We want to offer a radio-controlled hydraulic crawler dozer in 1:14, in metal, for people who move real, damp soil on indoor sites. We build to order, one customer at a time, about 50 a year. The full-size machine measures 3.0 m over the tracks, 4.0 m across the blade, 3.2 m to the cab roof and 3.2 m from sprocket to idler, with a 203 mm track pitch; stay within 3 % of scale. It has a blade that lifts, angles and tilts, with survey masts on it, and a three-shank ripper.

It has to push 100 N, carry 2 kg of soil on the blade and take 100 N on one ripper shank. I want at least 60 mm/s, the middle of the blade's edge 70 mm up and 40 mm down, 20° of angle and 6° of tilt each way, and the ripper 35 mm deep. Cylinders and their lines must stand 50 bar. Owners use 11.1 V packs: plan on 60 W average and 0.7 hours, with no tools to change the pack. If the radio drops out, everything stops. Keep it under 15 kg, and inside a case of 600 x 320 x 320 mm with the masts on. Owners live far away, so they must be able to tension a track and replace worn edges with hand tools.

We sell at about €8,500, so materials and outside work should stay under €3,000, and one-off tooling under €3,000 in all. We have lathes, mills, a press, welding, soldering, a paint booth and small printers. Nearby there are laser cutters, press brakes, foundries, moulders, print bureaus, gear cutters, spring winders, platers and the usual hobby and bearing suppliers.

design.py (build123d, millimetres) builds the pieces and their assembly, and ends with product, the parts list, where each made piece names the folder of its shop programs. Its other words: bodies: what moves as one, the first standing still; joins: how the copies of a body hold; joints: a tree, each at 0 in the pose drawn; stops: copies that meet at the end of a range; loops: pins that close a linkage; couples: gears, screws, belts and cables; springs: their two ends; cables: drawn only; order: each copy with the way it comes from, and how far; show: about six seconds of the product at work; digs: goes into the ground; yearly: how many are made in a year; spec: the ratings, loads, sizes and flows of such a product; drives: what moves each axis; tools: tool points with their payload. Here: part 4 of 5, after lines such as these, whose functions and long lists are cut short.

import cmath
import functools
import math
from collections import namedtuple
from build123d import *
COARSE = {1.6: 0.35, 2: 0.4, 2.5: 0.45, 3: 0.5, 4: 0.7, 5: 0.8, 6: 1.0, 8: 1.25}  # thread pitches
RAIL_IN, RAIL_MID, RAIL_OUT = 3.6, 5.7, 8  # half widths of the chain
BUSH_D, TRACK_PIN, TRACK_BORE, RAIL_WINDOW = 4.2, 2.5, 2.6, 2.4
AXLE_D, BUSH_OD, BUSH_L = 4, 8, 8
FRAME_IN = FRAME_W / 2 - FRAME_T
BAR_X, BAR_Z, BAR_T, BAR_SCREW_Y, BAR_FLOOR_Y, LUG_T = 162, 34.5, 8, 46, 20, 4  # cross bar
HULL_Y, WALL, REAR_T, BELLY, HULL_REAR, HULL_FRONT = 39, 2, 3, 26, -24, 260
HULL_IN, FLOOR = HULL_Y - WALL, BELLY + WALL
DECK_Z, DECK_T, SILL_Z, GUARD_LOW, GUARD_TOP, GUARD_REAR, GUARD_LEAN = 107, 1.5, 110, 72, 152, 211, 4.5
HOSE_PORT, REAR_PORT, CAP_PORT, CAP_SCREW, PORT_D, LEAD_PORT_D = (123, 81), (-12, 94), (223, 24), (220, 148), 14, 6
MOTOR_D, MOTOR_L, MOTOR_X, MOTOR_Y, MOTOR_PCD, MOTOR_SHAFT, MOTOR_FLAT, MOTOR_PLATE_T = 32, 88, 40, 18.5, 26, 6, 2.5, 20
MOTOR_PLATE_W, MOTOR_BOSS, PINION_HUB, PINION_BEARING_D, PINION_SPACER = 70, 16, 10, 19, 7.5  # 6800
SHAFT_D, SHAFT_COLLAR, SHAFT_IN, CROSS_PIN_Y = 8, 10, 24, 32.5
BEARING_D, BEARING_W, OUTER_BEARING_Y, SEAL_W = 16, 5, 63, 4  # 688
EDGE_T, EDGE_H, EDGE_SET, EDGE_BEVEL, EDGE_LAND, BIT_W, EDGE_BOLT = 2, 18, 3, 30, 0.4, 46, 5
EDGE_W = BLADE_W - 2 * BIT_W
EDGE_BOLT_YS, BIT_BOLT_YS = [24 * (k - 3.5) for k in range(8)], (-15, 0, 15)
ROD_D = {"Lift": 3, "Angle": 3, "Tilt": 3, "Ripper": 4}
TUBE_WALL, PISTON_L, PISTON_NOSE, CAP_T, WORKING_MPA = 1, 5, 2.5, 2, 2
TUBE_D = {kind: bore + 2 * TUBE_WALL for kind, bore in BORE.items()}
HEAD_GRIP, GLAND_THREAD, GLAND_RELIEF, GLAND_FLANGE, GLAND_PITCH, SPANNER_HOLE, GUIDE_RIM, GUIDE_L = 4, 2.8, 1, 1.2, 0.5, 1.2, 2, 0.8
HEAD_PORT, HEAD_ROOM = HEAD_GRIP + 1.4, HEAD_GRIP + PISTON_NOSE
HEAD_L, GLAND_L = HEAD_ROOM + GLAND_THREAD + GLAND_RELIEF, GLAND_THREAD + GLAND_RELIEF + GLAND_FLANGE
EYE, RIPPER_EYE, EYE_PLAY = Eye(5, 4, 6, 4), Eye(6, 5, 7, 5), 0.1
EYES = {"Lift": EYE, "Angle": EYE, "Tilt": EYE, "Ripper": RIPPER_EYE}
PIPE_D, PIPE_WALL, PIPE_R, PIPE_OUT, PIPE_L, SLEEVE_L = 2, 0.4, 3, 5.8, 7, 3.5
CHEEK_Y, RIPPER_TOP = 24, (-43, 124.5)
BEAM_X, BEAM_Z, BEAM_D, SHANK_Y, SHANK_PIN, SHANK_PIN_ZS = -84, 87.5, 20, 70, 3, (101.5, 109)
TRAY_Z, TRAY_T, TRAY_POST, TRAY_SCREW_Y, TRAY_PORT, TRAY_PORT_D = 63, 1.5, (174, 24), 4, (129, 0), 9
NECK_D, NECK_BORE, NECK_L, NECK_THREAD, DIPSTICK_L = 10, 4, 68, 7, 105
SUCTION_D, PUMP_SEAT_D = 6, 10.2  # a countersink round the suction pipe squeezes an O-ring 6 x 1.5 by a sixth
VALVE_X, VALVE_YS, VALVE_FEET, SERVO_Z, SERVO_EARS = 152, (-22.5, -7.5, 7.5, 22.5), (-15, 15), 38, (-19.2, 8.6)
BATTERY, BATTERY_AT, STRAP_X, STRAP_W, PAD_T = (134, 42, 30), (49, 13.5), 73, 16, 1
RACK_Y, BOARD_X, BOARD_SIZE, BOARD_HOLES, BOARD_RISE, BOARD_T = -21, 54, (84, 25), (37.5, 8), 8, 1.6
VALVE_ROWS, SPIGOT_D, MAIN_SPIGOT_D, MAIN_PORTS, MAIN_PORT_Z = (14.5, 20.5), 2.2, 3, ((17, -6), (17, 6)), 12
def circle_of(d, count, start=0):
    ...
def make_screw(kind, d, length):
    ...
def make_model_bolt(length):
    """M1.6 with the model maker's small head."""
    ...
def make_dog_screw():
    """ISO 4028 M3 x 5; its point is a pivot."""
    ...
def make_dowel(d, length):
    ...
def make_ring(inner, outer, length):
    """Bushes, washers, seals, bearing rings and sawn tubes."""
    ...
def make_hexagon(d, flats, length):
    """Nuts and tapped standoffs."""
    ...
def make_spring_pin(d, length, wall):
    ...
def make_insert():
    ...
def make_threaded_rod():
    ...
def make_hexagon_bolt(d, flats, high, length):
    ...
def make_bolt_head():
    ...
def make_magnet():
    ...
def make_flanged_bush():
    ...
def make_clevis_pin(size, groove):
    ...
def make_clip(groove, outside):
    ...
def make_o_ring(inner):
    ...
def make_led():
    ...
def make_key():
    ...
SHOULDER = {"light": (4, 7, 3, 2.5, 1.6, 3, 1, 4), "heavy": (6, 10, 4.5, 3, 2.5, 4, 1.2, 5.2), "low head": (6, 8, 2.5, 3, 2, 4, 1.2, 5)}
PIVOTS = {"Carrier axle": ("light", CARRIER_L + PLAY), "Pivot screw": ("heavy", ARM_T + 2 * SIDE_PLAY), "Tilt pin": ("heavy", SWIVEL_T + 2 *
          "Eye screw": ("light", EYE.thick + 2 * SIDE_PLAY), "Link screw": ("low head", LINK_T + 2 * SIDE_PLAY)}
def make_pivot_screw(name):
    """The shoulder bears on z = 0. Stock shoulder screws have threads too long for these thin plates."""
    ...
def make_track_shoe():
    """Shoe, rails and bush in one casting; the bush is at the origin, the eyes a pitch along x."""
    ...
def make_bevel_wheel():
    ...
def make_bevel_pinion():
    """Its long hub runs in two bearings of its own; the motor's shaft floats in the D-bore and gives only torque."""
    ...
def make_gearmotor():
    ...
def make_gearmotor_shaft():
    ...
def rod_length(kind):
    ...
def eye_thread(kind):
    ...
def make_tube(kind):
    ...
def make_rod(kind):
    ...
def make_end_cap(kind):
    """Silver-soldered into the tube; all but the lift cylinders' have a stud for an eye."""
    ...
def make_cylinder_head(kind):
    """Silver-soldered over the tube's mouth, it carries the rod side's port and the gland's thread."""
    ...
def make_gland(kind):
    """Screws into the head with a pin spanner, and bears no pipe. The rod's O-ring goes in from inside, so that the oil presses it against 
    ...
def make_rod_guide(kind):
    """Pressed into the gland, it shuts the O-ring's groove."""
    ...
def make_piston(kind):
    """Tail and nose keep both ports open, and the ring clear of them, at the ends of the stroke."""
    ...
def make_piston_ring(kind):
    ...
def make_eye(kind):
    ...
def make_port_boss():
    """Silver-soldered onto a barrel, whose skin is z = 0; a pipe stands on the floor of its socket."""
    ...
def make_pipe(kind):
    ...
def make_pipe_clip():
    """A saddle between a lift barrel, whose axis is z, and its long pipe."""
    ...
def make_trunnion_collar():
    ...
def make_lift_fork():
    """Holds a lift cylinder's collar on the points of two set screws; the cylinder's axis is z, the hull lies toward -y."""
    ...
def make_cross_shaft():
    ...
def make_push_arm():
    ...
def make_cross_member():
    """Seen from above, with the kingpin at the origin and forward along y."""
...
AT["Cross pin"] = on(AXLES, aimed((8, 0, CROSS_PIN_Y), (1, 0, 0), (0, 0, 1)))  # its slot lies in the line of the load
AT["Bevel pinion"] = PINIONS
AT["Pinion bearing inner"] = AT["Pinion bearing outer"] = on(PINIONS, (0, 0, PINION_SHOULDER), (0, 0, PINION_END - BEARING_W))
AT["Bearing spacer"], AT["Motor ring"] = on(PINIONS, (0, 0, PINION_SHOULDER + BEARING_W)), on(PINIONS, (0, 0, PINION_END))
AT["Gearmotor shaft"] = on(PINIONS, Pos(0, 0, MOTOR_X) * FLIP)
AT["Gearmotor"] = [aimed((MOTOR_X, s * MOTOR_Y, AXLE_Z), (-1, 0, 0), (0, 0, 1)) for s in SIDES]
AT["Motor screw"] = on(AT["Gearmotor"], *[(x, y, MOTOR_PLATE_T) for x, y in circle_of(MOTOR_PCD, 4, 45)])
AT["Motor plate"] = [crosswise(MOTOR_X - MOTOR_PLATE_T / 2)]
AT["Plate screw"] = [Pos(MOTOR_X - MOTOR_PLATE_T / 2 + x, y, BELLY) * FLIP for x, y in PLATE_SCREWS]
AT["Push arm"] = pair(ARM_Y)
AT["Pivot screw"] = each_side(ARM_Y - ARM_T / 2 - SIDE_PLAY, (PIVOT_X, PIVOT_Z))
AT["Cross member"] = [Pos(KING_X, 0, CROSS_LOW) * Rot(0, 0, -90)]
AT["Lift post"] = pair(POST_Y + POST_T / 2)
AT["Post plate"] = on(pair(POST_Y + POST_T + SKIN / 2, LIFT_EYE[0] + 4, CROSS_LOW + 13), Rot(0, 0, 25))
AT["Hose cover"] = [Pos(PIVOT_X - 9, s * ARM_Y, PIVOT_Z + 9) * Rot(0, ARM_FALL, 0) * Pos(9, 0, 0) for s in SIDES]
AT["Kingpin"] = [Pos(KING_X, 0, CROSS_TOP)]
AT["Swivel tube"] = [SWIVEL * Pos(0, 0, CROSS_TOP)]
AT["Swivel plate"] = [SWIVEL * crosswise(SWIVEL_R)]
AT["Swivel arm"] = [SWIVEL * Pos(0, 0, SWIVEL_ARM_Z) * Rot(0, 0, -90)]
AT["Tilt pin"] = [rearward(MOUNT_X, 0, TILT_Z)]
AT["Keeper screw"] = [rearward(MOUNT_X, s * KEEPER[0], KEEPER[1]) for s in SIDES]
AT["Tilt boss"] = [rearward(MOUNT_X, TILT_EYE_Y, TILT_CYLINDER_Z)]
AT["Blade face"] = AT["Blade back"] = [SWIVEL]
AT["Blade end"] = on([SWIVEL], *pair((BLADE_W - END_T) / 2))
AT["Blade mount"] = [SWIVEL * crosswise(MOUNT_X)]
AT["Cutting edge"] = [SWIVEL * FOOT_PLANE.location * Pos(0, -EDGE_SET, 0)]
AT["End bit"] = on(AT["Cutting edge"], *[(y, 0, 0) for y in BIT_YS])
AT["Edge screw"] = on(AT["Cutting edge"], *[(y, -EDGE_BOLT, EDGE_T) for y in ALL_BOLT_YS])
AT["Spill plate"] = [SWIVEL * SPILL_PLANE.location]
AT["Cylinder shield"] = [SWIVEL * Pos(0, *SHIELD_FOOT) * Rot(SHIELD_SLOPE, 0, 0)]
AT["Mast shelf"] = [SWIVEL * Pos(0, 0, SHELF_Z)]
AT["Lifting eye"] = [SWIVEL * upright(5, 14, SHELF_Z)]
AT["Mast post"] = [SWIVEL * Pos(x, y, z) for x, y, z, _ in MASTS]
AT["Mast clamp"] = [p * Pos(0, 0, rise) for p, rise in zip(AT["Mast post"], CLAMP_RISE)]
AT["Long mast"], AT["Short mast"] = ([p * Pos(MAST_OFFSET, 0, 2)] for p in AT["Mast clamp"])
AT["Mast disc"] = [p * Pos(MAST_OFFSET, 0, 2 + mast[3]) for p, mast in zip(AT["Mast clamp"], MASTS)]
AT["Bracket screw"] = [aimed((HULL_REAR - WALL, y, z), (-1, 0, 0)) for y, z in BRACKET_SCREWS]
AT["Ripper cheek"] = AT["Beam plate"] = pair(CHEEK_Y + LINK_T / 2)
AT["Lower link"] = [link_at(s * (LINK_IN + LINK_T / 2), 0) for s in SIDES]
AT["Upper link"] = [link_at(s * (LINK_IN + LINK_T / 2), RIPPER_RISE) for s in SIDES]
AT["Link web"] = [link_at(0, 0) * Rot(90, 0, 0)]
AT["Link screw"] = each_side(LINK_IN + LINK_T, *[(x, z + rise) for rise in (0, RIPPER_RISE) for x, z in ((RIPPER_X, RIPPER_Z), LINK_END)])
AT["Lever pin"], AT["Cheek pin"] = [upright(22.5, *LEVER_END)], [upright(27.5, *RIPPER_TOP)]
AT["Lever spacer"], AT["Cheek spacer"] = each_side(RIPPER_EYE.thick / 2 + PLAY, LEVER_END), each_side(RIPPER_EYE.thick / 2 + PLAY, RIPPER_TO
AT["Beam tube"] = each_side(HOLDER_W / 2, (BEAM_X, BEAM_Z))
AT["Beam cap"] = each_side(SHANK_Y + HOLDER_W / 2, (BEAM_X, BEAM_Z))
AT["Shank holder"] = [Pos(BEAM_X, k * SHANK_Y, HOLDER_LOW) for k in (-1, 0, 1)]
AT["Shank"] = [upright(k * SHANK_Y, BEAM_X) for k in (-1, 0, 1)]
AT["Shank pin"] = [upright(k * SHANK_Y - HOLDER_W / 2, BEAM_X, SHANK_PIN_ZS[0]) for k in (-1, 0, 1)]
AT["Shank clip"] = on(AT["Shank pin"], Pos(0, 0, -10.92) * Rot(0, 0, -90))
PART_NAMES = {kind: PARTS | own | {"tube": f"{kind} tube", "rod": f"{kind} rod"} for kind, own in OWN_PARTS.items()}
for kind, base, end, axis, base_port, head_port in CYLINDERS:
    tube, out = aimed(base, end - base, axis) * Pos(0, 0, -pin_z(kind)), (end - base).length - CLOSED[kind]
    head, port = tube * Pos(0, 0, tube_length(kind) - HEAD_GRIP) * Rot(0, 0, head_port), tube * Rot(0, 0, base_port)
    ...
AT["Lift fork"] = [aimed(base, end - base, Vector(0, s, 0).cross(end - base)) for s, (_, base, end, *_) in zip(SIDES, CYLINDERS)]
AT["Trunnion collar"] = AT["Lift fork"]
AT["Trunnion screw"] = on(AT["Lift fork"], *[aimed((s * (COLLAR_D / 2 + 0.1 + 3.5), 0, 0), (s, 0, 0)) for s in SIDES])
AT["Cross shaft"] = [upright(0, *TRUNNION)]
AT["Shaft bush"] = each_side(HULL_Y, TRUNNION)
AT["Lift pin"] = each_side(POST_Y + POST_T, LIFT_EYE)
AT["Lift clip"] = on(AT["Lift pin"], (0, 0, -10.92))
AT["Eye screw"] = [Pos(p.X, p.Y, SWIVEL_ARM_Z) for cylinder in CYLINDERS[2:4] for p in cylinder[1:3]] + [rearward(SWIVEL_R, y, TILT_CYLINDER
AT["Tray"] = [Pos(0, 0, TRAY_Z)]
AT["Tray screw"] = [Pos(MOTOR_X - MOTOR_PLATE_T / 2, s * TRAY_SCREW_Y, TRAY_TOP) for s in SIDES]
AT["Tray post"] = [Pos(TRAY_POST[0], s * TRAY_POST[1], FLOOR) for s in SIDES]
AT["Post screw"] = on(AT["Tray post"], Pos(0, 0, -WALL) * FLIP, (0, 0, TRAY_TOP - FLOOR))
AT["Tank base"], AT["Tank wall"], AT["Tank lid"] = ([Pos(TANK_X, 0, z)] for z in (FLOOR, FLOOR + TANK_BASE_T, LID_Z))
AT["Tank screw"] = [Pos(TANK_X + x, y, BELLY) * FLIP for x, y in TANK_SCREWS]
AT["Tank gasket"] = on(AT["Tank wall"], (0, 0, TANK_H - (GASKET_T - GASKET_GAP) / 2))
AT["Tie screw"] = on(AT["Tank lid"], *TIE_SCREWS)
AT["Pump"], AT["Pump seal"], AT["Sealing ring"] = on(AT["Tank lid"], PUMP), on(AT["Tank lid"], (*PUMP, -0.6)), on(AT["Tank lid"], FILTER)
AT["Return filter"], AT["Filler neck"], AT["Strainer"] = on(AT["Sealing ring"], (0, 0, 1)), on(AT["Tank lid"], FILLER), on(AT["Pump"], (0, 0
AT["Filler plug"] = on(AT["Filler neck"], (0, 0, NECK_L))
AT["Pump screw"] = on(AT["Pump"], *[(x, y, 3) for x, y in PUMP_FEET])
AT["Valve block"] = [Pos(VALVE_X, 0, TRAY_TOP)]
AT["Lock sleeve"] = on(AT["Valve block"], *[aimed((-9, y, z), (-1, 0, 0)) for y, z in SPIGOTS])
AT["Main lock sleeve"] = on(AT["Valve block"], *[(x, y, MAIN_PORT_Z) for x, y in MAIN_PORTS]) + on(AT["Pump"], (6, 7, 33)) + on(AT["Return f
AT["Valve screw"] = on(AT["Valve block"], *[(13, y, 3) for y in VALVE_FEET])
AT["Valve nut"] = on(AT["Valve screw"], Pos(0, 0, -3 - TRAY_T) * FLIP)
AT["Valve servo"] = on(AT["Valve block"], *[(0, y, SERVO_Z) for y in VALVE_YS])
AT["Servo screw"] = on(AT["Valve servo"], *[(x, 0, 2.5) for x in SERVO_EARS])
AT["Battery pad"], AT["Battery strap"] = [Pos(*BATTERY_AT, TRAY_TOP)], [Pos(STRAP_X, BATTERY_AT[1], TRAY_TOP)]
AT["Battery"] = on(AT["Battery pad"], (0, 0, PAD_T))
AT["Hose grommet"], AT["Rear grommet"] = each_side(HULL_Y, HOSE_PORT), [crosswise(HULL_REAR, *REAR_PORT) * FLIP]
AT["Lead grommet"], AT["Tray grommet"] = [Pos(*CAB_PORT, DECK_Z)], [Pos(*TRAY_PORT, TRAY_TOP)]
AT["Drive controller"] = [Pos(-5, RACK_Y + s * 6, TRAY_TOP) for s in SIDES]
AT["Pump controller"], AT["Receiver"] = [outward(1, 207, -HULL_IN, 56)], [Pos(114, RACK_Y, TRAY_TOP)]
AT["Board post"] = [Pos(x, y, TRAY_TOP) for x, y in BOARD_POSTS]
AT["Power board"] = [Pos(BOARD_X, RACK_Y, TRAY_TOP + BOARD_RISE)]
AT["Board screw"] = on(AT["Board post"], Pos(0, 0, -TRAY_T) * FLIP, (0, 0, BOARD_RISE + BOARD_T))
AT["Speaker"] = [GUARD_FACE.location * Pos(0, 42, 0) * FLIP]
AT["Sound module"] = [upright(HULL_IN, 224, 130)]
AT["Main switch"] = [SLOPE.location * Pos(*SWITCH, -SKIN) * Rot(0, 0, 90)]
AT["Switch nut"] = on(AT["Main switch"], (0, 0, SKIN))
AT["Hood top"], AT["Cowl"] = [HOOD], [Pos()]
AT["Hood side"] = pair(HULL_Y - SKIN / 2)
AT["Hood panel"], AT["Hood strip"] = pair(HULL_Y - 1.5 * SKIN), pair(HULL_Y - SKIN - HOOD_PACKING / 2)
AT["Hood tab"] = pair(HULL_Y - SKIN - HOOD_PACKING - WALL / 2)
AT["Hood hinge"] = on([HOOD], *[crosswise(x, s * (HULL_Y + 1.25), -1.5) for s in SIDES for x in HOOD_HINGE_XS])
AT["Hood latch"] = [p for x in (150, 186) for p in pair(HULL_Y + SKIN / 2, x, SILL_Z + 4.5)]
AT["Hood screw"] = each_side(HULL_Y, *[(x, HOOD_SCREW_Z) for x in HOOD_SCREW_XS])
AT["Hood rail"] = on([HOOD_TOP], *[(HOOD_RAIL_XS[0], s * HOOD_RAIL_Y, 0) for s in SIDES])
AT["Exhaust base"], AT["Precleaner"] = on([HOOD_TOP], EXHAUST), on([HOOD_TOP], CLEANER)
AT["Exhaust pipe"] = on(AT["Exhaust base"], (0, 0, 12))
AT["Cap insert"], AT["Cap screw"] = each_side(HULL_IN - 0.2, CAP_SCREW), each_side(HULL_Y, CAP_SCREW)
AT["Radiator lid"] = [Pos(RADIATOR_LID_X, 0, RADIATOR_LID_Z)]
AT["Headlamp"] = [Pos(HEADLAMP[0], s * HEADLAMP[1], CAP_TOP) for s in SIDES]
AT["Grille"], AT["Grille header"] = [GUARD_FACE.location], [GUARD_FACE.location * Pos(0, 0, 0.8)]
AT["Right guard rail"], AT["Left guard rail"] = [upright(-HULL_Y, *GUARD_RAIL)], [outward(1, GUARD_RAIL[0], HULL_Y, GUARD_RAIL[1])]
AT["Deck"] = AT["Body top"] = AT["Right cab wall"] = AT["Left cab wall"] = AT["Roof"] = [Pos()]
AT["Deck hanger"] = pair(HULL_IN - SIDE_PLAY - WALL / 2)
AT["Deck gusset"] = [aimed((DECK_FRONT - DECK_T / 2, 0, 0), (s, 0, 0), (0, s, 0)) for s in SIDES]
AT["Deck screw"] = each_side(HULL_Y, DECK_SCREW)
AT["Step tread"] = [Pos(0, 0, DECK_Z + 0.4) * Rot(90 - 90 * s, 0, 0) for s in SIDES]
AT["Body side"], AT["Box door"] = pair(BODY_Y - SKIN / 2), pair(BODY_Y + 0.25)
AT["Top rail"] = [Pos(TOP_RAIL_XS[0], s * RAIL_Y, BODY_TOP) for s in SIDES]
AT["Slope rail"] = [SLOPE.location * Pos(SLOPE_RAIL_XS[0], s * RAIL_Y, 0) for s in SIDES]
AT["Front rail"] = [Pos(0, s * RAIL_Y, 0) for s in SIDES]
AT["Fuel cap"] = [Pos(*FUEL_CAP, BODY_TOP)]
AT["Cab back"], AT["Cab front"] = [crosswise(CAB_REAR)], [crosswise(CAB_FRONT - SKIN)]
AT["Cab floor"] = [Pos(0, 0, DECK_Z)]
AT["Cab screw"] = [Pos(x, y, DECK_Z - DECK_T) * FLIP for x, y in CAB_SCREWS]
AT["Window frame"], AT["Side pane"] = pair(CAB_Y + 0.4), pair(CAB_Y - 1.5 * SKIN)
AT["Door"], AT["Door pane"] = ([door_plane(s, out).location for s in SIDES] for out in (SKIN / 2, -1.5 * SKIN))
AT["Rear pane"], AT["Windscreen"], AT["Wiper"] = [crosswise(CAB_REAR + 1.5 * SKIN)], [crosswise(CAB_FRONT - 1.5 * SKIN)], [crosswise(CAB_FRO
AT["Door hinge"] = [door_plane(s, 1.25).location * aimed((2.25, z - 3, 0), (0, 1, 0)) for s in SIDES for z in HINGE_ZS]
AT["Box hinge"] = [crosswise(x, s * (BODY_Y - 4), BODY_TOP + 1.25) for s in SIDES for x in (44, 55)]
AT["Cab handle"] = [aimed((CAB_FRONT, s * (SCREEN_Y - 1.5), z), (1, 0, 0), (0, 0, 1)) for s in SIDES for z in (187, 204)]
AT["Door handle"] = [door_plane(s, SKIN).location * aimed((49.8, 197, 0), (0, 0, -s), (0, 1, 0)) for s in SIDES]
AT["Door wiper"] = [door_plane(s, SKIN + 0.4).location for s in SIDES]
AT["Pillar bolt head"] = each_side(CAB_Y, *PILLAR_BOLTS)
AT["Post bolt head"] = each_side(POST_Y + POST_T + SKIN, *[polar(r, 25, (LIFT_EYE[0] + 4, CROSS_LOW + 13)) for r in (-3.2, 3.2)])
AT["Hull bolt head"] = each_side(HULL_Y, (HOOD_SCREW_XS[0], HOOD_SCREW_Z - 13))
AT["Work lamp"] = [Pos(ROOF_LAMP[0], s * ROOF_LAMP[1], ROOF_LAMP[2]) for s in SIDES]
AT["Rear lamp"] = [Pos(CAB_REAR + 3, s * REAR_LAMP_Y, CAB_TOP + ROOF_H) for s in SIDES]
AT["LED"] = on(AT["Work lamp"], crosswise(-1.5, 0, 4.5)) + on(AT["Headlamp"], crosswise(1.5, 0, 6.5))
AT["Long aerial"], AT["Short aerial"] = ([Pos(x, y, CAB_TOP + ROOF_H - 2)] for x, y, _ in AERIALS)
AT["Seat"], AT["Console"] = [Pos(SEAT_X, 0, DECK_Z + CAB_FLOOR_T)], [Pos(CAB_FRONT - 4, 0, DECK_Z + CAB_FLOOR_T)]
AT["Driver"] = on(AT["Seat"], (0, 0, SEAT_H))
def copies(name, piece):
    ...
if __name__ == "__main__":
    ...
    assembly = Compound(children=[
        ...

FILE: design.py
        *copies("Track shoe", make_track_shoe()),  # Track shoe
        *copies("Push arm", make_push_arm()),  # Push arm
        *copies("Cross member", make_cross_member()),  # Cross member
        *copies("Lift post", make_lift_post()),  # Lift post
        *copies("Post plate", make_post_plate()),  # Post plate
        *copies("Hose cover", make_hose_cover()),  # Hose cover
        *copies("Kingpin", make_kingpin()),  # Kingpin
        *copies("Swivel tube", make_swivel_tube()),  # Swivel tube
        *copies("Swivel plate", make_swivel_plate()),  # Swivel plate
        *copies("Swivel arm", make_swivel_arm()),  # Swivel arm
        *copies("Blade face", make_blade_face()),  # Blade face
        *copies("Blade back", make_blade_back()),  # Blade back
        *copies("Blade end", make_blade_end()),  # Blade end
        *copies("Blade mount", make_blade_mount()),  # Blade mount
        *copies("Spill plate", make_spill_plate()),  # Spill plate
        *copies("Cylinder shield", make_cylinder_shield()),  # Cylinder shield
        *copies("Mast shelf", make_mast_shelf()),  # Mast shelf
        *copies("Lifting eye", make_lifting_eye()),  # Lifting eye
        *copies("Cutting edge", make_cutting_edge(EDGE_W, EDGE_BOLT_YS)),  # Cutting edge
        *copies("End bit", make_cutting_edge(BIT_W, BIT_BOLT_YS)),  # End bit
        *copies("Mast post", make_mast_post()),  # Mast post
        *copies("Mast clamp", make_mast_clamp()),  # Mast clamp
        *copies("Long mast", make_mast(0)),  # Long mast
        *copies("Short mast", make_mast(1)),  # Short mast
        *copies("Mast disc", make_mast_disc()),  # Mast disc
        *copies("Lift tube", make_tube("Lift")),  # Lift tube
        *copies("Angle tube", make_tube("Angle")),  # Angle tube
        *copies("Tilt tube", make_tube("Tilt")),  # Tilt tube
        *copies("Ripper tube", make_tube("Ripper")),  # Ripper tube
        *copies("Lift rod", make_rod("Lift")),  # Lift rod
        *copies("Angle rod", make_rod("Angle")),  # Angle rod
        *copies("Tilt rod", make_rod("Tilt")),  # Tilt rod
        *copies("Ripper rod", make_rod("Ripper")),  # Ripper rod
        *copies("Plain cap", make_end_cap("Lift")),  # Plain cap
        *copies("Stud cap", make_end_cap("Angle")),  # Stud cap
        *copies("Tilt cap", make_end_cap("Tilt")),  # Tilt cap
        *copies("Ripper cap", make_end_cap("Ripper")),  # Ripper cap
        *copies("Cylinder head", make_cylinder_head("Angle")),  # Cylinder head
        *copies("Tilt head", make_cylinder_head("Tilt")),  # Tilt head
        *copies("Ripper head", make_cylinder_head("Ripper")),  # Ripper head
        *copies("Gland", make_gland("Angle")),  # Gland
        *copies("Tilt gland", make_gland("Tilt")),  # Tilt gland
        *copies("Ripper gland", make_gland("Ripper")),  # Ripper gland
        *copies("Rod guide", make_rod_guide("Angle")),  # Rod guide
        *copies("Ripper guide", make_rod_guide("Ripper")),  # Ripper guide
        *copies("Piston", make_piston("Angle")),  # Piston
        *copies("Tilt piston", make_piston("Tilt")),  # Tilt piston
        *copies("Ripper piston", make_piston("Ripper")),  # Ripper piston
        *copies("Rod eye", make_eye("Angle")),  # Rod eye
        *copies("Ripper rod eye", make_eye("Ripper")),  # Ripper rod eye
        *copies("Base eye", make_eye("Angle")),  # Base eye

        *copies("Ripper base eye", make_eye("Ripper")),  # Ripper base eye
        *copies("Port boss", make_port_boss()),  # Port boss
        *copies("Pipe clip", make_pipe_clip()),  # Pipe clip
        *copies("Port pipe", make_pipe("port")),  # Port pipe
        *copies("Right lift pipe", make_pipe("right")),  # Right lift pipe
        *copies("Left lift pipe", make_pipe("left")),  # Left lift pipe
        *copies("Trunnion collar", make_trunnion_collar()),  # Trunnion collar
        *copies("Lift fork", make_lift_fork()),  # Lift fork
        *copies("Cross shaft", make_cross_shaft()),  # Cross shaft
        *copies("Ripper bracket", make_ripper_bracket()),  # Ripper bracket
        *copies("Ripper cheek", make_ripper_cheek()),  # Ripper cheek
        *copies("Lower link", make_ripper_link(True)),  # Lower link
        *copies("Upper link", make_ripper_link(False)),  # Upper link
        *copies("Link web", make_link_web()),  # Link web
        *copies("Lever spacer", make_spacer(LINK_IN)),  # Lever spacer
        *copies("Cheek spacer", make_spacer(CHEEK_Y)),  # Cheek spacer
        *copies("Beam plate", make_beam_plate()),  # Beam plate
        *copies("Beam tube", make_beam_tube()),  # Beam tube
        *copies("Beam cap", make_beam_cap()),  # Beam cap
        *copies("Shank holder", make_shank_holder()),  # Shank holder
        *copies("Shank", make_shank()),  # Shank
        *copies("Tray", make_tray()),  # Tray
        *copies("Tank base", make_tank_base()),  # Tank base
        *copies("Tank wall", make_tank_wall()),  # Tank wall
        *copies("Tank lid", make_tank_lid()),  # Tank lid
        *copies("Tank gasket", make_tank_gasket()),  # Tank gasket
        *copies("Filler neck", make_filler_neck()),  # Filler neck
        *copies("Power board", make_power_board()),  # Power board
        *copies("Hood top", make_hood_top()),  # Hood top
        *copies("Hood side", make_hood_side()),  # Hood side
        *copies("Hood panel", make_hood_panel()),  # Hood panel
        *copies("Hood strip", make_hood_strip()),  # Hood strip
        *copies("Hood tab", make_hood_tab()),  # Hood tab
        *copies("Hood latch", make_hood_latch()),  # Hood latch
        *copies("Hood hinge", make_hinge()),  # Hood hinge
        *copies("Hood rail", make_rail("hood")),  # Hood rail
        *copies("Cowl", make_cowl()),  # Cowl
        *copies("Exhaust base", make_exhaust_base()),  # Exhaust base
        *copies("Exhaust pipe", make_exhaust_pipe()),  # Exhaust pipe
        *copies("Precleaner", make_precleaner()),  # Precleaner
        *copies("Guard cap", make_guard_cap()),  # Guard cap
        *copies("Radiator lid", make_radiator_lid()),  # Radiator lid
        *copies("Headlamp", make_headlamp()),  # Headlamp
        *copies("Grille", make_grille()),  # Grille
        *copies("Grille header", make_grille_header()),  # Grille header
        *copies("Right guard rail", make_rail("right guard")),  # Right guard rail
        *copies("Left guard rail", make_rail("left guard")),  # Left guard rail
        *copies("Deck", make_deck()),  # Deck
        *copies("Deck hanger", make_deck_hanger()),  # Deck hanger
        *copies("Deck gusset", make_deck_gusset()),  # Deck gusset
        *copies("Step tread", make_step_tread()),  # Step tread
        *copies("Body top", make_body_top()),  # Body top
        *copies("Body side", make_body_side()),  # Body side
        *copies("Box door", make_box_door()),  # Box door
        *copies("Top rail", make_rail("top")),  # Top rail
        *copies("Slope rail", make_rail("slope")),  # Slope rail
        *copies("Front rail", make_rail("front")),  # Front rail
        *copies("Box hinge", make_hinge()),  # Box hinge
        *copies("Fuel cap", make_fuel_cap()),  # Fuel cap
        *copies("Right cab wall", make_right_cab_wall()),  # Right cab wall
        *copies("Left cab wall", make_left_cab_wall()),  # Left cab wall
        *copies("Cab back", make_cab_back()),  # Cab back
        *copies("Cab front", make_cab_front()),  # Cab front
        *copies("Cab floor", make_cab_floor()),  # Cab floor
        *copies("Window frame", make_window_frame()),  # Window frame
        *copies("Door", make_door()),  # Door
        *copies("Door hinge", make_hinge()),  # Door hinge
        *copies("Cab handle", make_rail("cab")),  # Cab handle
        *copies("Door handle", make_rail("cab")),  # Door handle
        *copies("Door wiper", make_door_wiper()),  # Door wiper
        *copies("Wiper", make_wiper()),  # Wiper
        *copies("Side pane", make_side_pane()),  # Side pane
        *copies("Door pane", make_door_pane()),  # Door pane
        *copies("Rear pane", make_rear_pane()),  # Rear pane
        *copies("Windscreen", make_windscreen()),  # Windscreen
        *copies("Roof", make_roof()),  # Roof
        *copies("Work lamp", make_work_lamp()),  # Work lamp
        *copies("Rear lamp", make_rear_lamp()),  # Rear lamp
        *copies("Long aerial", make_aerial(0)),  # Long aerial
        *copies("Short aerial", make_aerial(1)),  # Short aerial
        *copies("Seat", make_seat()),  # Seat
        *copies("Console", make_console()),  # Console
        *copies("Driver", make_driver()),  # Driver
        *copies("Tilt boss", make_tilt_boss()),  # Tilt boss
        *copies("Bar spacer", make_ring(4, 8, BAR_Z - FLOOR)),  # Bar spacer
        *copies("Carrier axle", make_pivot_screw("Carrier axle")),  # Carrier axle
        *copies("Pivot screw", make_pivot_screw("Pivot screw")),  # Pivot screw
        *copies("Tilt pin", make_pivot_screw("Tilt pin")),  # Tilt pin
        *copies("Keeper screw", make_pivot_screw("Keeper screw")),  # Keeper screw
        *copies("Eye screw", make_pivot_screw("Eye screw")),  # Eye screw
        *copies("Link screw", make_pivot_screw("Link screw")),  # Link screw
        *copies("Track pin", make_dowel(TRACK_PIN, 2 * RAIL_OUT)),  # Track pin
        *copies("Roller axle", make_dowel(AXLE_D, 2 * FRAME_IN)),  # Roller axle
        *copies("Idler axle", make_dowel(AXLE_D, 40)),  # Idler axle
        *copies("Cross pin", make_spring_pin(2.5, 16, 0.5)),  # Cross pin
        *copies("Lever pin", make_dowel(RIPPER_EYE.pin, 45)),  # Lever pin
        *copies("Cheek pin", make_dowel(RIPPER_EYE.pin, 55)),  # Cheek pin
        *copies("Shank pin", make_clevis_pin(SHANK_PIN, 2.3)),  # Shank pin
        *copies("Shank clip", make_clip(2.3, 6)),  # Shank clip
        *copies("Roller bush", make_ring(AXLE_D + 0.04, BUSH_OD + 0.03, BUSH_L)),  # Roller bush
        *copies("Shaft bush", make_flanged_bush()),  # Shaft bush
        *copies("Bearing inner", make_ring(SHAFT_D, 10.6, BEARING_W)),  # Bearing inner
        *copies("Bearing outer", make_ring(10.7, BEARING_D, BEARING_W)),  # Bearing outer
        *copies("Pinion bearing inner", make_ring(PINION_HUB, 12.9, BEARING_W)),  # Pinion bearing inner
        *copies("Pinion bearing outer", make_ring(13, PINION_BEARING_D, BEARING_W)),  # Pinion bearing outer
        *copies("Shaft seal", make_ring(SHAFT_COLLAR, BEARING_D, SEAL_W)),  # Shaft seal
        *copies("Rod seal", make_o_ring(ROD_D["Angle"])),  # Rod seal
        *copies("Ripper seal", make_o_ring(ROD_D["Ripper"])),  # Ripper seal
        *copies("Piston ring", make_piston_ring("Angle")),  # Piston ring
        *copies("Tilt ring", make_piston_ring("Tilt")),  # Tilt ring
        *copies("Ripper ring", make_piston_ring("Ripper")),  # Ripper ring
        *copies("Sprocket key", make_key()),  # Sprocket key
        *copies("Bevel wheel", make_bevel_wheel()),  # Bevel wheel
        *copies("Bevel pinion", make_bevel_pinion()),  # Bevel pinion
        *copies("Gearmotor", make_gearmotor()),  # Gearmotor
        *copies("Gearmotor shaft", make_gearmotor_shaft()),  # Gearmotor shaft
        *copies("Tension rod", make_threaded_rod()),  # Tension rod
        *copies("Tension nut", make_hexagon(4, 7, 3.2)),  # Tension nut
        *copies("Clamp washer", make_ring(4.3, 9, 0.8)),  # Clamp washer
        *copies("Clamp bolt", make_hexagon_bolt(4, 7, 2.8, 8)),  # Clamp bolt
        *copies("Stop nut", make_hexagon(4, 7, 5)),  # Stop nut
        *copies("Hose nipple", make_ring(PIPE_D + 0.05, 3.8, SLEEVE_L)),  # Hose nipple
        *copies("Lock sleeve", make_ring(SPIGOT_D, 3.8, SLEEVE_L)),  # Lock sleeve
        *copies("Main lock sleeve", make_ring(MAIN_SPIGOT_D, 5, 5)),  # Main lock sleeve
        *copies("Pump seal", make_o_ring(SUCTION_D)),  # Pump seal
        *copies("Sealing ring", make_ring(8.2, 12, 1)),  # Sealing ring
        *copies("Cap insert", make_insert()),  # Cap insert
        *copies("Cap screw", make_screw("sunk", 2, 6)),  # Cap screw
        *copies("Lift pin", make_clevis_pin(EYE.pin, 3.2)),  # Lift pin
        *copies("Lift clip", make_clip(3.2, 7)),  # Lift clip
        *copies("Hub bolt", make_model_bolt(3)),  # Hub bolt
        *copies("Block bolt", make_model_bolt(3)),  # Block bolt
        *copies("Cap bolt", make_model_bolt(5)),  # Cap bolt
        *copies("Pillar bolt head", make_bolt_head()),  # Pillar bolt head
        *copies("Post bolt head", make_bolt_head()),  # Post bolt head
        *copies("Hull bolt head", make_bolt_head()),  # Hull bolt head
        *copies("Hub screw", make_screw("cap", 3, 10)),  # Hub screw
        *copies("Housing screw", make_screw("cap", 2, 6)),  # Housing screw
        *copies("Stub screw", make_screw("cap", 2, 5)),  # Stub screw
        *copies("Motor screw", make_screw("cap", 3, 25)),  # Motor screw
        *copies("Plate screw", make_screw("button", 3, 6)),  # Plate screw
        *copies("Bar screw", make_screw("button", 3, 16)),  # Bar screw
        *copies("Lug screw", make_screw("button", 4, 12)),  # Lug screw
        *copies("Bracket screw", make_screw("button", 3, 5)),  # Bracket screw
        *copies("Trunnion screw", make_dog_screw()),  # Trunnion screw
        *copies("Edge screw", make_screw("sunk", 2, 4)),  # Edge screw
        *copies("Tray screw", make_screw("sunk", 2, 6)),  # Tray screw
        *copies("Post screw", make_screw("button", 3, 6)),  # Post screw
        *copies("Tank screw", make_screw("button", 3, 6)),  # Tank screw
        *copies("Tie screw", make_screw("cap", 4, 60)),  # Tie screw
        *copies("Pump screw", make_screw("cap", 3, 6)),  # Pump screw
        *copies("Valve screw", make_screw("cap", 3, 8)),  # Valve screw
        *copies("Servo screw", make_screw("cap", 2, 5)),  # Servo screw
        *copies("Board screw", make_screw("button", 3, 5)),  # Board screw
        *copies("Hood screw", make_screw("cap", 2, 4)),  # Hood screw
        *copies("Deck screw", make_screw("cap", 2, 4)),  # Deck screw
        *copies("Cab screw", make_screw("cap", 2, 4)),  # Cab screw
        *copies("Tray post", make_hexagon(3, 5.5, TRAY_Z - FLOOR)),  # Tray post
        *copies("Board post", make_hexagon(3, 5.5, BOARD_RISE)),  # Board post
        *copies("Pump", make_pump()),  # Pump
        *copies("Filler plug", make_filler_plug()),  # Filler plug
        *copies("Strainer", make_strainer()),  # Strainer
        *copies("Body magnet", make_magnet()),  # Body magnet
        *copies("Return filter", make_filter()),  # Return filter
        *copies("Valve block", make_valve_block()),  # Valve block
        *copies("Valve servo", make_servo()),  # Valve servo
        *copies("Battery", make_case(*BATTERY)),  # Battery
        *copies("Battery pad", make_battery_pad()),  # Battery pad
        *copies("Hose grommet", make_grommet(10, PORT_D, WALL, 2)),  # Hose grommet
        *copies("Rear grommet", make_grommet(10, PORT_D, REAR_T, 1)),  # Rear grommet
        *copies("Lead grommet", make_grommet(4, LEAD_PORT_D, DECK_T, 1.5)),  # Lead grommet
        *copies("Tray grommet", make_grommet(6, TRAY_PORT_D, TRAY_T, 1.5)),  # Tray grommet
        *copies("Valve nut", make_hexagon(3, 5.5, 2.4)),  # Valve nut
        *copies("Battery strap", make_battery_strap()),  # Battery strap
        *copies("Drive controller", make_case(30, 11, 22)),  # Drive controller
        *copies("Pump controller", make_case(34, 22, 9)),  # Pump controller
        *copies("Receiver", make_case(32, 22, 12)),  # Receiver
        *copies("Sound module", make_case(24, 18, 8)),  # Sound module
        *copies("Speaker", make_speaker()),  # Speaker
        *copies("Main switch", make_toggle_switch()),  # Main switch
        *copies("Switch nut", make_hexagon(6, 10, 3)),  # Switch nut
        *copies("LED", make_led()),  # LED
    ])

# ---------------------------------------------------------------- product

ORANGE, DARK, BLACK = "#f57a14 paint", "#4b4e54 paint", "#1e1f21 paint"
STEEL, SHEET, TURNING, C45, TOUGH, WEAR = "mild steel S235", "steel DC01", "free-cutting steel 11SMnPb30", "steel C45", "alloy steel 42CrMo4", "wear steel 450 HB"
ALUMINIUM, BRASS, WIRE, STAINLESS = "aluminium 6061-T6", "brass C360", "brass C260", "stainless steel 303"
MADE = {
    "Hull tub": (STEEL, ORANGE),
    "Rear wall": (STEEL, ORANGE),
    "Nose plate": (STEEL, ORANGE),
    "Radiator guard": (STEEL, ORANGE),
    "Pivot boss": (STEEL, ORANGE),
    "Hose guard": (STEEL, ORANGE),
    "Magnet ledge": (STEEL, ORANGE),
    "Drive housing": (ALUMINIUM, ORANGE),
    "Output shaft": (C45, "blackened steel"),
    "Sprocket": (C45, "blackened steel"),
    "Hub cover": (ALUMINIUM, ORANGE),
    "Motor plate": (ALUMINIUM, "aluminium"),
    "Bearing spacer": (ALUMINIUM, "aluminium"),
    "Motor ring": (ALUMINIUM, "aluminium"),
    "Stub shaft": (TURNING, ORANGE),
    "Stub cap": (TURNING, ORANGE),
    "Cross bar": (STEEL, ORANGE),
    "Track frame": (STEEL, ORANGE),
    "Roller bearer": (STEEL, ORANGE),
    "Rear roller guard": (STEEL, ORANGE),
    "Middle roller guard": (STEEL, ORANGE),
    "Idler guard": (STEEL, ORANGE),
    "Sprocket guard": (STEEL, ORANGE),
    "Wear plate": (STEEL, ORANGE),
    "Frame ledge": (STEEL, ORANGE),
    "Guard rib": (SHEET, ORANGE),
    "Cap foot": (STEEL, ORANGE),
    "Carrier bracket": (STEEL, ORANGE),
    "Spring abutment": (STEEL, "zinc steel"),
    "Spring seat": (STEEL, "zinc steel"),
    "Stop sleeve": (STEEL, "zinc steel"),
    "Frame lug": (STEEL, ORANGE),
    "Double roller": (TURNING, "zinc steel"),
    "Single roller": (TURNING, "zinc steel"),
    "Carrier roller": (TURNING, ORANGE),
    "Idler": (TURNING, ORANGE),
    "Idler yoke": (STEEL, "zinc steel"),
    "Idler block": (STEEL, ORANGE),
    "Block cover": (SHEET, ORANGE),
    "Recoil spring": ("spring steel", "blackened steel"),
    "Track shoe": ("cast steel", ORANGE),
    "Push arm": (STEEL, DARK),
    "Cross member": (STEEL, DARK),
    "Lift post": (STEEL, DARK),
    "Post plate": (SHEET, DARK),
    "Hose cover": (SHEET, DARK),
    "Kingpin": (TOUGH, "blackened steel"),
    "Swivel tube": (STEEL, DARK),
    "Swivel plate": (STEEL, DARK),
    "Swivel arm": (STEEL, DARK),
    "Blade face": (SHEET, ORANGE),
    "Blade back": (SHEET, ORANGE),
    "Blade end": (STEEL, ORANGE),
    "Blade mount": (STEEL, ORANGE),
    "Spill plate": (SHEET, ORANGE),
    "Cylinder shield": (SHEET, ORANGE),
    "Mast shelf": (SHEET, ORANGE),
    "Lifting eye": (SHEET, ORANGE),
    "Cutting edge": (WEAR, ORANGE),
    "End bit": (WEAR, ORANGE),
    "Mast post": (BRASS, BLACK),
    "Mast clamp": ("PA12", ORANGE),
    "Long mast": (ALUMINIUM, BLACK),
    "Short mast": (ALUMINIUM, BLACK),
    "Mast disc": ("resin", "#f0b428 paint"),
    "Lift tube": (BRASS, DARK),
    "Angle tube": (BRASS, DARK),
    "Tilt tube": (BRASS, DARK),
    "Ripper tube": (BRASS, DARK),
    "Lift rod": (STAINLESS, "chrome"),
    "Angle rod": (STAINLESS, "chrome"),
    "Tilt rod": (STAINLESS, "chrome"),
    "Ripper rod": (STAINLESS, "chrome"),
    "Plain cap": (BRASS, DARK),
    "Stud cap": (BRASS, DARK),
    "Tilt cap": (BRASS, DARK),
    "Ripper cap": (BRASS, DARK),
    "Cylinder head": (BRASS, DARK),
    "Tilt head": (BRASS, DARK),
    "Ripper head": (BRASS, DARK),
    "Gland": (BRASS, DARK),
    "Tilt gland": (BRASS, DARK),
    "Ripper gland": (BRASS, DARK),
    "Rod guide": (BRASS, "brass"),
    "Ripper guide": (BRASS, "brass"),
    "Piston": (BRASS, "brass"),
    "Tilt piston": (BRASS, "brass"),
    "Ripper piston": (BRASS, "brass"),
    "Rod eye": (BRASS, DARK),
    "Base eye": (BRASS, DARK),
    "Ripper rod eye": (BRASS, DARK),
    "Ripper base eye": (BRASS, DARK),
    "Port boss": (BRASS, DARK),
    "Pipe clip": (WIRE, DARK),
    "Port pipe": (WIRE, DARK),
    "Right lift pipe": (WIRE, DARK),
    "Left lift pipe": (WIRE, DARK),
    "Trunnion collar": (BRASS, DARK),
    "Lift fork": (STEEL, ORANGE),
    "Cross shaft": (C45, "blackened steel"),
    "Ripper bracket": (STEEL, DARK),
    "Ripper cheek": (STEEL, DARK),
    "Lower link": (STEEL, DARK),
    "Upper link": (STEEL, DARK),
    "Link web": (STEEL, DARK),
    "Lever spacer": (BRASS, DARK),
    "Cheek spacer": (BRASS, DARK),
    "Beam plate": (STEEL, ORANGE),
    "Beam tube": (STEEL, ORANGE),
    "Beam cap": (STEEL, ORANGE),
    "Shank holder": (STEEL, ORANGE),
    "Shank": (WEAR, ORANGE),
    "Tray": ("aluminium 5052-H32", "aluminium"),
    "Tank base": ("aluminium 5052-H32", "aluminium"),
    "Tank wall": ("aluminium 6063-T6", "aluminium"),
    "Tank lid": ("aluminium 5052-H32", "aluminium"),
    "Tank gasket": ("rubber NBR", "black rubber"),
    "Filler neck": (ALUMINIUM, "aluminium"),
    "Power board": ("FR4", "green"),
    "Hood top": (SHEET, DARK),
    "Hood side": (SHEET, ORANGE),
    "Hood panel": (SHEET, DARK),
    "Hood strip": (SHEET, ORANGE),
    "Hood tab": (SHEET, ORANGE),
    "Hood latch": (SHEET, ORANGE),
    "Hood hinge": (WIRE, DARK),
    "Hood rail": (WIRE, DARK),
    "Cowl": ("PA12", ORANGE),
    "Exhaust base": (BRASS, DARK),
    "Exhaust pipe": (WIRE, DARK),
    "Precleaner": (BRASS, DARK),
    "Guard cap": ("PA12", ORANGE),
    "Radiator lid": (SHEET, DARK),
    "Headlamp": ("resin", DARK),
    "Grille": (SHEET, "#2c2e30 paint"),
    "Grille header": (SHEET, DARK),
    "Right guard rail": (WIRE, ORANGE),
    "Left guard rail": (WIRE, ORANGE),
    "Deck": (SHEET, ORANGE),
    "Deck hanger": (STEEL, ORANGE),
    "Deck gusset": (SHEET, ORANGE),
    "Step tread": (SHEET, DARK),
    "Body top": (SHEET, ORANGE),
    "Body side": (SHEET, ORANGE),
    "Box door": (SHEET, ORANGE),
    "Top rail": (WIRE, ORANGE),
    "Slope rail": (WIRE, ORANGE),
    "Front rail": (WIRE, ORANGE),
    "Box hinge": (WIRE, ORANGE),
    "Fuel cap": (BRASS, ORANGE),
    "Right cab wall": (SHEET, DARK),
    "Left cab wall": (SHEET, DARK),
    "Cab back": (SHEET, DARK),
    "Cab front": (SHEET, DARK),
    "Cab floor": (STEEL, DARK),
    "Window frame": (SHEET, DARK),
    "Door": (SHEET, DARK),
    "Door hinge": (WIRE, DARK),
    "Cab handle": (WIRE, DARK),
    "Door handle": (WIRE, DARK),
    "Door wiper": (WIRE, BLACK),
    "Wiper": (WIRE, BLACK),
    "Side pane": ("acrylic", "clear"),
    "Door pane": ("acrylic", "clear"),
    "Rear pane": ("acrylic", "clear"),
    "Windscreen": ("acrylic", "clear"),
    "Roof": ("PA12", ORANGE),
    "Work lamp": ("resin", DARK),
    "Rear lamp": ("resin", DARK),
    "Long aerial": ("spring steel", BLACK),
    "Short aerial": ("spring steel", BLACK),
    "Seat": ("resin", BLACK),
    "Console": ("resin", "#9db3c8 paint"),
    "Driver": ("resin", "#b48e6c paint"),
    "Tilt boss": (STEEL, ORANGE),
    "Bar spacer": (STEEL, "zinc steel"),
    "Carrier axle": (TOUGH, ORANGE),
    "Pivot screw": (TOUGH, "blackened steel"),
    "Tilt pin": (TOUGH, "blackened steel"),
    "Keeper screw": (TOUGH, "blackened steel"),
    "Eye screw": (TOUGH, "blackened steel"),
    "Link screw": (TOUGH, "blackened steel"),
}
SHARED = {"Rod eye": "eye", "Base eye": "eye", "Ripper rod eye": "ripper_eye", "Ripper base eye": "ripper_eye", "Box hinge": "hinge", "Door hinge": "hinge", "Hood hinge": "hinge", "Door handle": "cab_handle"}


def thread(male, d, start, end, pitch=None):
    """Ends are points, or heights on the piece's axis."""
    start, end = ((0, 0, p) if isinstance(p, (int, float)) else p for p in (start, end))
    return {"male": male, "d": d, "pitch": pitch or COARSE[d], "from": list(start), "to": list(end)}


def unit(name, material, finish, grams=None, *threads):
    return {"bought": name, "material": material, "finish": finish, **({"grams": grams} if grams else {}), **({"threads": list(threads)} if threads else {})}


def dowel(d, length):
    return unit(f"hardened dowel pin {d} m6 x {length}, steel, DIN 6325", "hardened steel", "steel")


def grommet(hole, inside, wall):
    return unit(f"rubber grommet for a {hole} mm hole, {hole} x {inside}, {wall} mm panel", "rubber NBR", "black rubber") | {"flexible": True}


def pivot_thread(name):
    *_, size, relief, deep = SHOULDER[PIVOTS[name][0]]
    return [thread(True, size, -relief, -deep)]


def bolt_head(finish):
    return unit("model maker's dummy bolt head 1.8, to glue on", "brass", finish)


def model_bolt(length):
    return unit(f"model maker's hexagon screw M1.6 x {length}", "steel", ORANGE, None, thread(True, 1.6, 0, -length))


GEARMOTOR, BEVELS = "planetary gear motor 32 mm, 12 V, 52 rpm, 1.6 N m, 2.5 A", "hardened steel bevel gear, module 1"
STANDARD = {
    "Bearing inner": "BEARING 688", "Bearing outer": "BEARING 688", "Pinion bearing inner": "BEARING 6800", "Pinion bearing outer": "BEARING 6800", "Lift clip": "DIN6799 3.2", "Shank clip": "DIN6799 2.3",
    "Piston ring": "ORING 5.5x1.5", "Tilt ring": "ORING 7.5x1.5", "Ripper ring": "ORING 11.5x1.5", "Rod seal": "ORING 3x1.5", "Ripper seal": "ORING 4x1.5", "Pump seal": "ORING 6x1.5", "Body magnet": "MAGNET 8x3",
    "Tension rod": "ROD M4x90", "Tension nut": "ISO4032 M4", "Stop nut": "ISO10511 M4", "Clamp washer": "ISO7089 M4", "Clamp bolt": "ISO4017 M4x8", "Cap insert": "INSERT M2x4", "Cap screw": "ISO10642 M2x6",
    "Hub screw": "ISO4762 M3x10", "Housing screw": "ISO4762 M2x6", "Stub screw": "ISO4762 M2x5", "Motor screw": "ISO4762 M3x25", "Plate screw": "ISO7380 M3x6", "Tie screw": "ISO4762 M4x60",
    "Bar screw": "ISO7380 M3x16", "Lug screw": "ISO7380 M4x12", "Bracket screw": "ISO7380 M3x5", "Edge screw": "ISO10642 M2x4", "Tray screw": "ISO10642 M2x6",
    "Post screw": "ISO7380 M3x6", "Tank screw": "ISO7380 M3x6", "Pump screw": "ISO4762 M3x6", "Valve screw": "ISO4762 M3x8", "Valve nut": "ISO4032 M3", "Servo screw": "ISO4762 M2x5", "Board screw": "ISO7380 M3x5",
    "Hood screw": "ISO4762 M2x4", "Deck screw": "ISO4762 M2x4", "Cab screw": "ISO4762 M2x4", "Switch nut": "ISO4035 M6x0.75", "LED": "LED 3",
}
UNITS = {
    "Track pin": dowel(TRACK_PIN, 16), "Roller axle": dowel(4, 32), "Idler axle": dowel(4, 40), "Lever pin": dowel(RIPPER_EYE.pin, 45), "Cheek pin": dowel(RIPPER_EYE.pin, 55),
    "Shank pin": unit("clevis pin 3 x 12 with a groove for an E-clip", "steel", "blackened steel"),
    "Cross pin": unit("slotted spring pin ISO 8752 2.5 x 16, heavy duty, 4.38 kN", "spring steel", "blackened steel"),
    "Trunnion screw": unit("set screw with dog point ISO 4028 M3 x 5", "steel", "blackened steel", None, thread(True, 3, 0, -3.2)),
    "Roller bush": unit("sintered bronze bush 4 x 8 x 8", "sintered bronze", "bronze"),  # pressed in on a 4.04 mandrel, which sizes it for the m6 axle
    "Shaft bush": unit("flanged plain bush 6 x 8 x 4, flange 12, plastic", "acetal (POM)", "black plastic"),
    "Shaft seal": unit("rotary shaft seal 10 x 16 x 4, NBR", "rubber NBR", "black rubber"),
    "Sealing ring": unit("flat sealing ring DIN 7603 8 x 12 x 1, copper, for M8", "copper", "copper"),
    "Hose nipple": unit("solder-on nipple with lock sleeve for model hydraulic hose 3 x 1.6, 50 bar", "brass", DARK),
    "Lock sleeve": unit("lock sleeve for model hydraulic hose 3 x 1.6, 50 bar", "brass", "brass"),
    "Main lock sleeve": unit("lock sleeve for model hydraulic hose 4 x 2.5, 50 bar", "brass", "brass"),
    "Sprocket key": unit("parallel key DIN 6885 A 2 x 2 x 8", "steel C45", "steel"),
    "Bevel wheel": unit(f"{BEVELS}, 30 teeth, bore 8, cross hole 2.5", "steel", "blackened steel"),
    "Bevel pinion": unit(f"{BEVELS}, 15 teeth, ground hub 10, D-bore 6", "steel", "blackened steel"),
    "Gearmotor": unit(GEARMOTOR, "steel and zinc", "steel", 300, *[thread(False, 3, (x, y, 0), (x, y, -6)) for x, y in circle_of(MOTOR_PCD, 4, 45)]),
    "Gearmotor shaft": unit(GEARMOTOR, "steel C45", "steel", 6),
    "Lift pin": unit("clevis pin 4 x 12 with a groove for an E-clip", "steel", "blackened steel"),
    "Hub bolt": model_bolt(3), "Block bolt": model_bolt(3), "Cap bolt": model_bolt(5),
    "Pillar bolt head": bolt_head(DARK), "Post bolt head": bolt_head("steel"), "Hull bolt head": bolt_head(ORANGE),
    "Tray post": unit("hexagon standoff M3 x 35, female-female", "brass", "nickel", None, thread(False, 3, 0, TRAY_Z - FLOOR)),
    "Board post": unit("hexagon standoff M3 x 8, female-female", "brass", "nickel", None, thread(False, 3, 0, BOARD_RISE)),
    "Pump": unit("model gear pump 0.4 L/min with relief valve 20 bar and brushless motor 12 V 50 W", "aluminium and steel", "aluminium", 190),
    "Filler plug": unit("push-in rubber breather plug for a 4 mm bore, with dipstick", "rubber NBR", "black rubber"),
    "Strainer": unit("push-on suction strainer for a 6 mm pipe, 100 micron mesh", "PA6", "white plastic", 2),
    "Return filter": unit("model return filter 25 micron, M8", "aluminium", "aluminium", 14, thread(True, 8, 0, -9)),
    "Valve block": unit("model hydraulic valve block, four 4/3 rotary valves, with servo frame, 50 bar", "brass", "brass", 280, *[thread(False, 2, (x, y, SERVO_Z), (x, y, SERVO_Z - 3)) for x in SERVO_EARS for y in VALVE_YS]),
    "Valve servo": unit("hobby servo micro 13 g, metal gears, 0.18 N m, 5 V", "PA6-GF30", "black plastic", 13),
    "Battery": unit("lithium polymer battery 3S 11.1 V 5000 mAh with protection and thermistor", "lithium polymer", "#2348a8 plastic", 390),
    "Battery pad": unit("self-adhesive foam pad 134 x 42 x 1", "foam", "black rubber"),
    "Hose grommet": grommet(PORT_D, 10, WALL), "Rear grommet": grommet(PORT_D, 10, REAR_T), "Lead grommet": grommet(LEAD_PORT_D, 4, DECK_T), "Tray grommet": grommet(TRAY_PORT_D, 6, TRAY_T),
    "Battery strap": unit("hook-and-loop strap 16 mm", "fabric", "black fabric", 3) | {"flexible": True},
    "Drive controller": unit("brushed motor controller 12 V 10 A, reversing, with failsafe and adjustable current limit", "FR4 in shrink sleeve", "red plastic", 22),
    "Pump controller": unit("brushless motor controller 12 V 20 A with 5 V 3 A regulator", "FR4 in shrink sleeve", "black plastic", 25),
    "Receiver": unit("radio receiver 2.4 GHz, 10 channels, 5 V", "ABS", "black plastic", 12),
    "Sound module": unit("engine sound module 5 V 1 W", "FR4 in shrink sleeve", "black plastic", 8),
    "Main switch": unit("sealed miniature toggle switch 30 V 3 A, bush M6 x 0.75", "brass and phenolic", "nickel", 5, thread(True, 6, 0, 5, 0.75)),
    "Speaker": unit("loudspeaker 40 mm, 8 ohm, 1 W", "steel", "black plastic", 11),
}
# Glands, pistons and the filler neck are screwed in with anaerobic thread sealant; eyes, nuts and all screws in metal, but those of the covers and the track's clamp, with medium threadlocker.
PLANNED = {name: pivot_thread(name) for name in PIVOTS} | {"Filler neck": [thread(True, 8, -NECK_THREAD, -2)]}
for kind, names in PART_NAMES.items():
    d, eye = ROD_D[kind], EYES[kind]
    PLANNED |= {
        names["rod"]: [thread(True, d, 0, 7), thread(True, d, rod_length(kind), rod_length(kind) - eye.length + eye.pin / 2)],
        names["head"]: [thread(False, TUBE_D[kind], HEAD_L, HEAD_ROOM, GLAND_PITCH)],
        names["gland"]: [thread(True, TUBE_D[kind], 0, GLAND_THREAD, GLAND_PITCH)],
        names["piston"]: [thread(False, d, 0, PISTON_L + PISTON_NOSE)],
        **{names[part]: [thread(False, d, (eye.length, 0, 0), (eye.length - eye_thread(kind), 0, 0))] for part in ("rod eye", "base eye")},
        **({} if kind == "Lift" else {names["cap"]: [thread(True, d, -CAP_T - eye_thread(kind), -CAP_T - 1)]}),
    }
PIECES = {name: {"folder": SHARED.get(name, name.lower().replace(" ", "_")), "material": material, "finish": finish, **({"threads": PLANNED[name]} if name in PLANNED else {})} for name, (material, finish) in MADE.items()}
PIECES |= {name: {"bought": size} for name, size in STANDARD.items()} | UNITS
PIECES["Edge screw"]["finish"] = PIECES["Hood screw"]["finish"] = PIECES["Cap screw"]["finish"] = PIECES["Track pin"]["finish"] = PIECES["Clamp bolt"]["finish"] = PIECES["Clamp washer"]["finish"] = ORANGE  # their ends are touched up
PIECES["LED"]["finish"] = "#fff2c8 plastic"

def every(*names):
    return [f"{name}-{k + 1}" for name in names for k in range(len(AT[name]))]


def share(k, count, *names):
    """The k-th of count equal shares of each piece's copies."""
    return [copy for name in names for copy in every(name)[k * len(AT[name]) // count : (k + 1) * len(AT[name]) // count]]


def side(k, *names):
    return share(k, 2, *names)


def place_of(copy):
    name, _, number = copy.rpartition("-")
    return AT[name][int(number) - 1]


def axis_of(copy):
    return place_of(copy).z_axis.direction


def joined(how, base, *others):
    return [[copy, base, how] for group in others for copy in ([group] if isinstance(group, str) else group)]


def paired(how, first, second):
    return [[a, b, how] for a, b in zip(first, second)]


def put(what, way=None, travel=30):
    return {"put": [what] if isinstance(what, str) else what, **({"from": [round(v, 5) for v in Vector(way).normalized()], "travel": travel} if way is not None else {})}


def fit(what, travel=15, sign=1):
    """Each copy comes along its own z; those that come the same way share a step."""
    ways = {}
    for copy in what:
        ways.setdefault(tuple(round(v, 5) + 0 for v in axis_of(copy) * sign), []).append(copy)
    return [put(group, way, travel) for way, group in ways.items()]


def group(name, steps, way=None, travel=60):
    """Built aside, then put on."""
    return [{"group": name, "steps": steps}, put(f"@{name}", way, travel)]


def hinge(name, on, moves, at, axis, **more):
    return {"name": name, "type": "hinge", "on": on, "moves": moves, "at": list(Vector(at)), "axis": list(Vector(axis)), **more}


X, Y, Z = Vector(1, 0, 0), Vector(0, 1, 0), Vector(0, 0, 1)
HANDS = ("right", "left")
BODIES, JOINS, JOINTS, LOOPS, STOPS, COUPLES, SPRINGS, DRIVES = {"hull": ["Hull tub-1"]}, [], [], [], [], [], [], []
WHEEL_COPIES = every(*WHEELS)
BUSHES_OF = {wheel: share(k, len(WHEEL_COPIES), "Roller bush") for k, wheel in enumerate(WHEEL_COPIES)}
JOINS += [[bush, wheel, "press"] for wheel, bushes in BUSHES_OF.items() for bush in bushes] + paired("press", every("Track pin"), every("Track shoe"))
FREE_WHEELS = {}
FRAME_STEPS, DRIVE_STEPS, MOTOR_STEPS, SPROCKET_STEPS = [], [], [], []
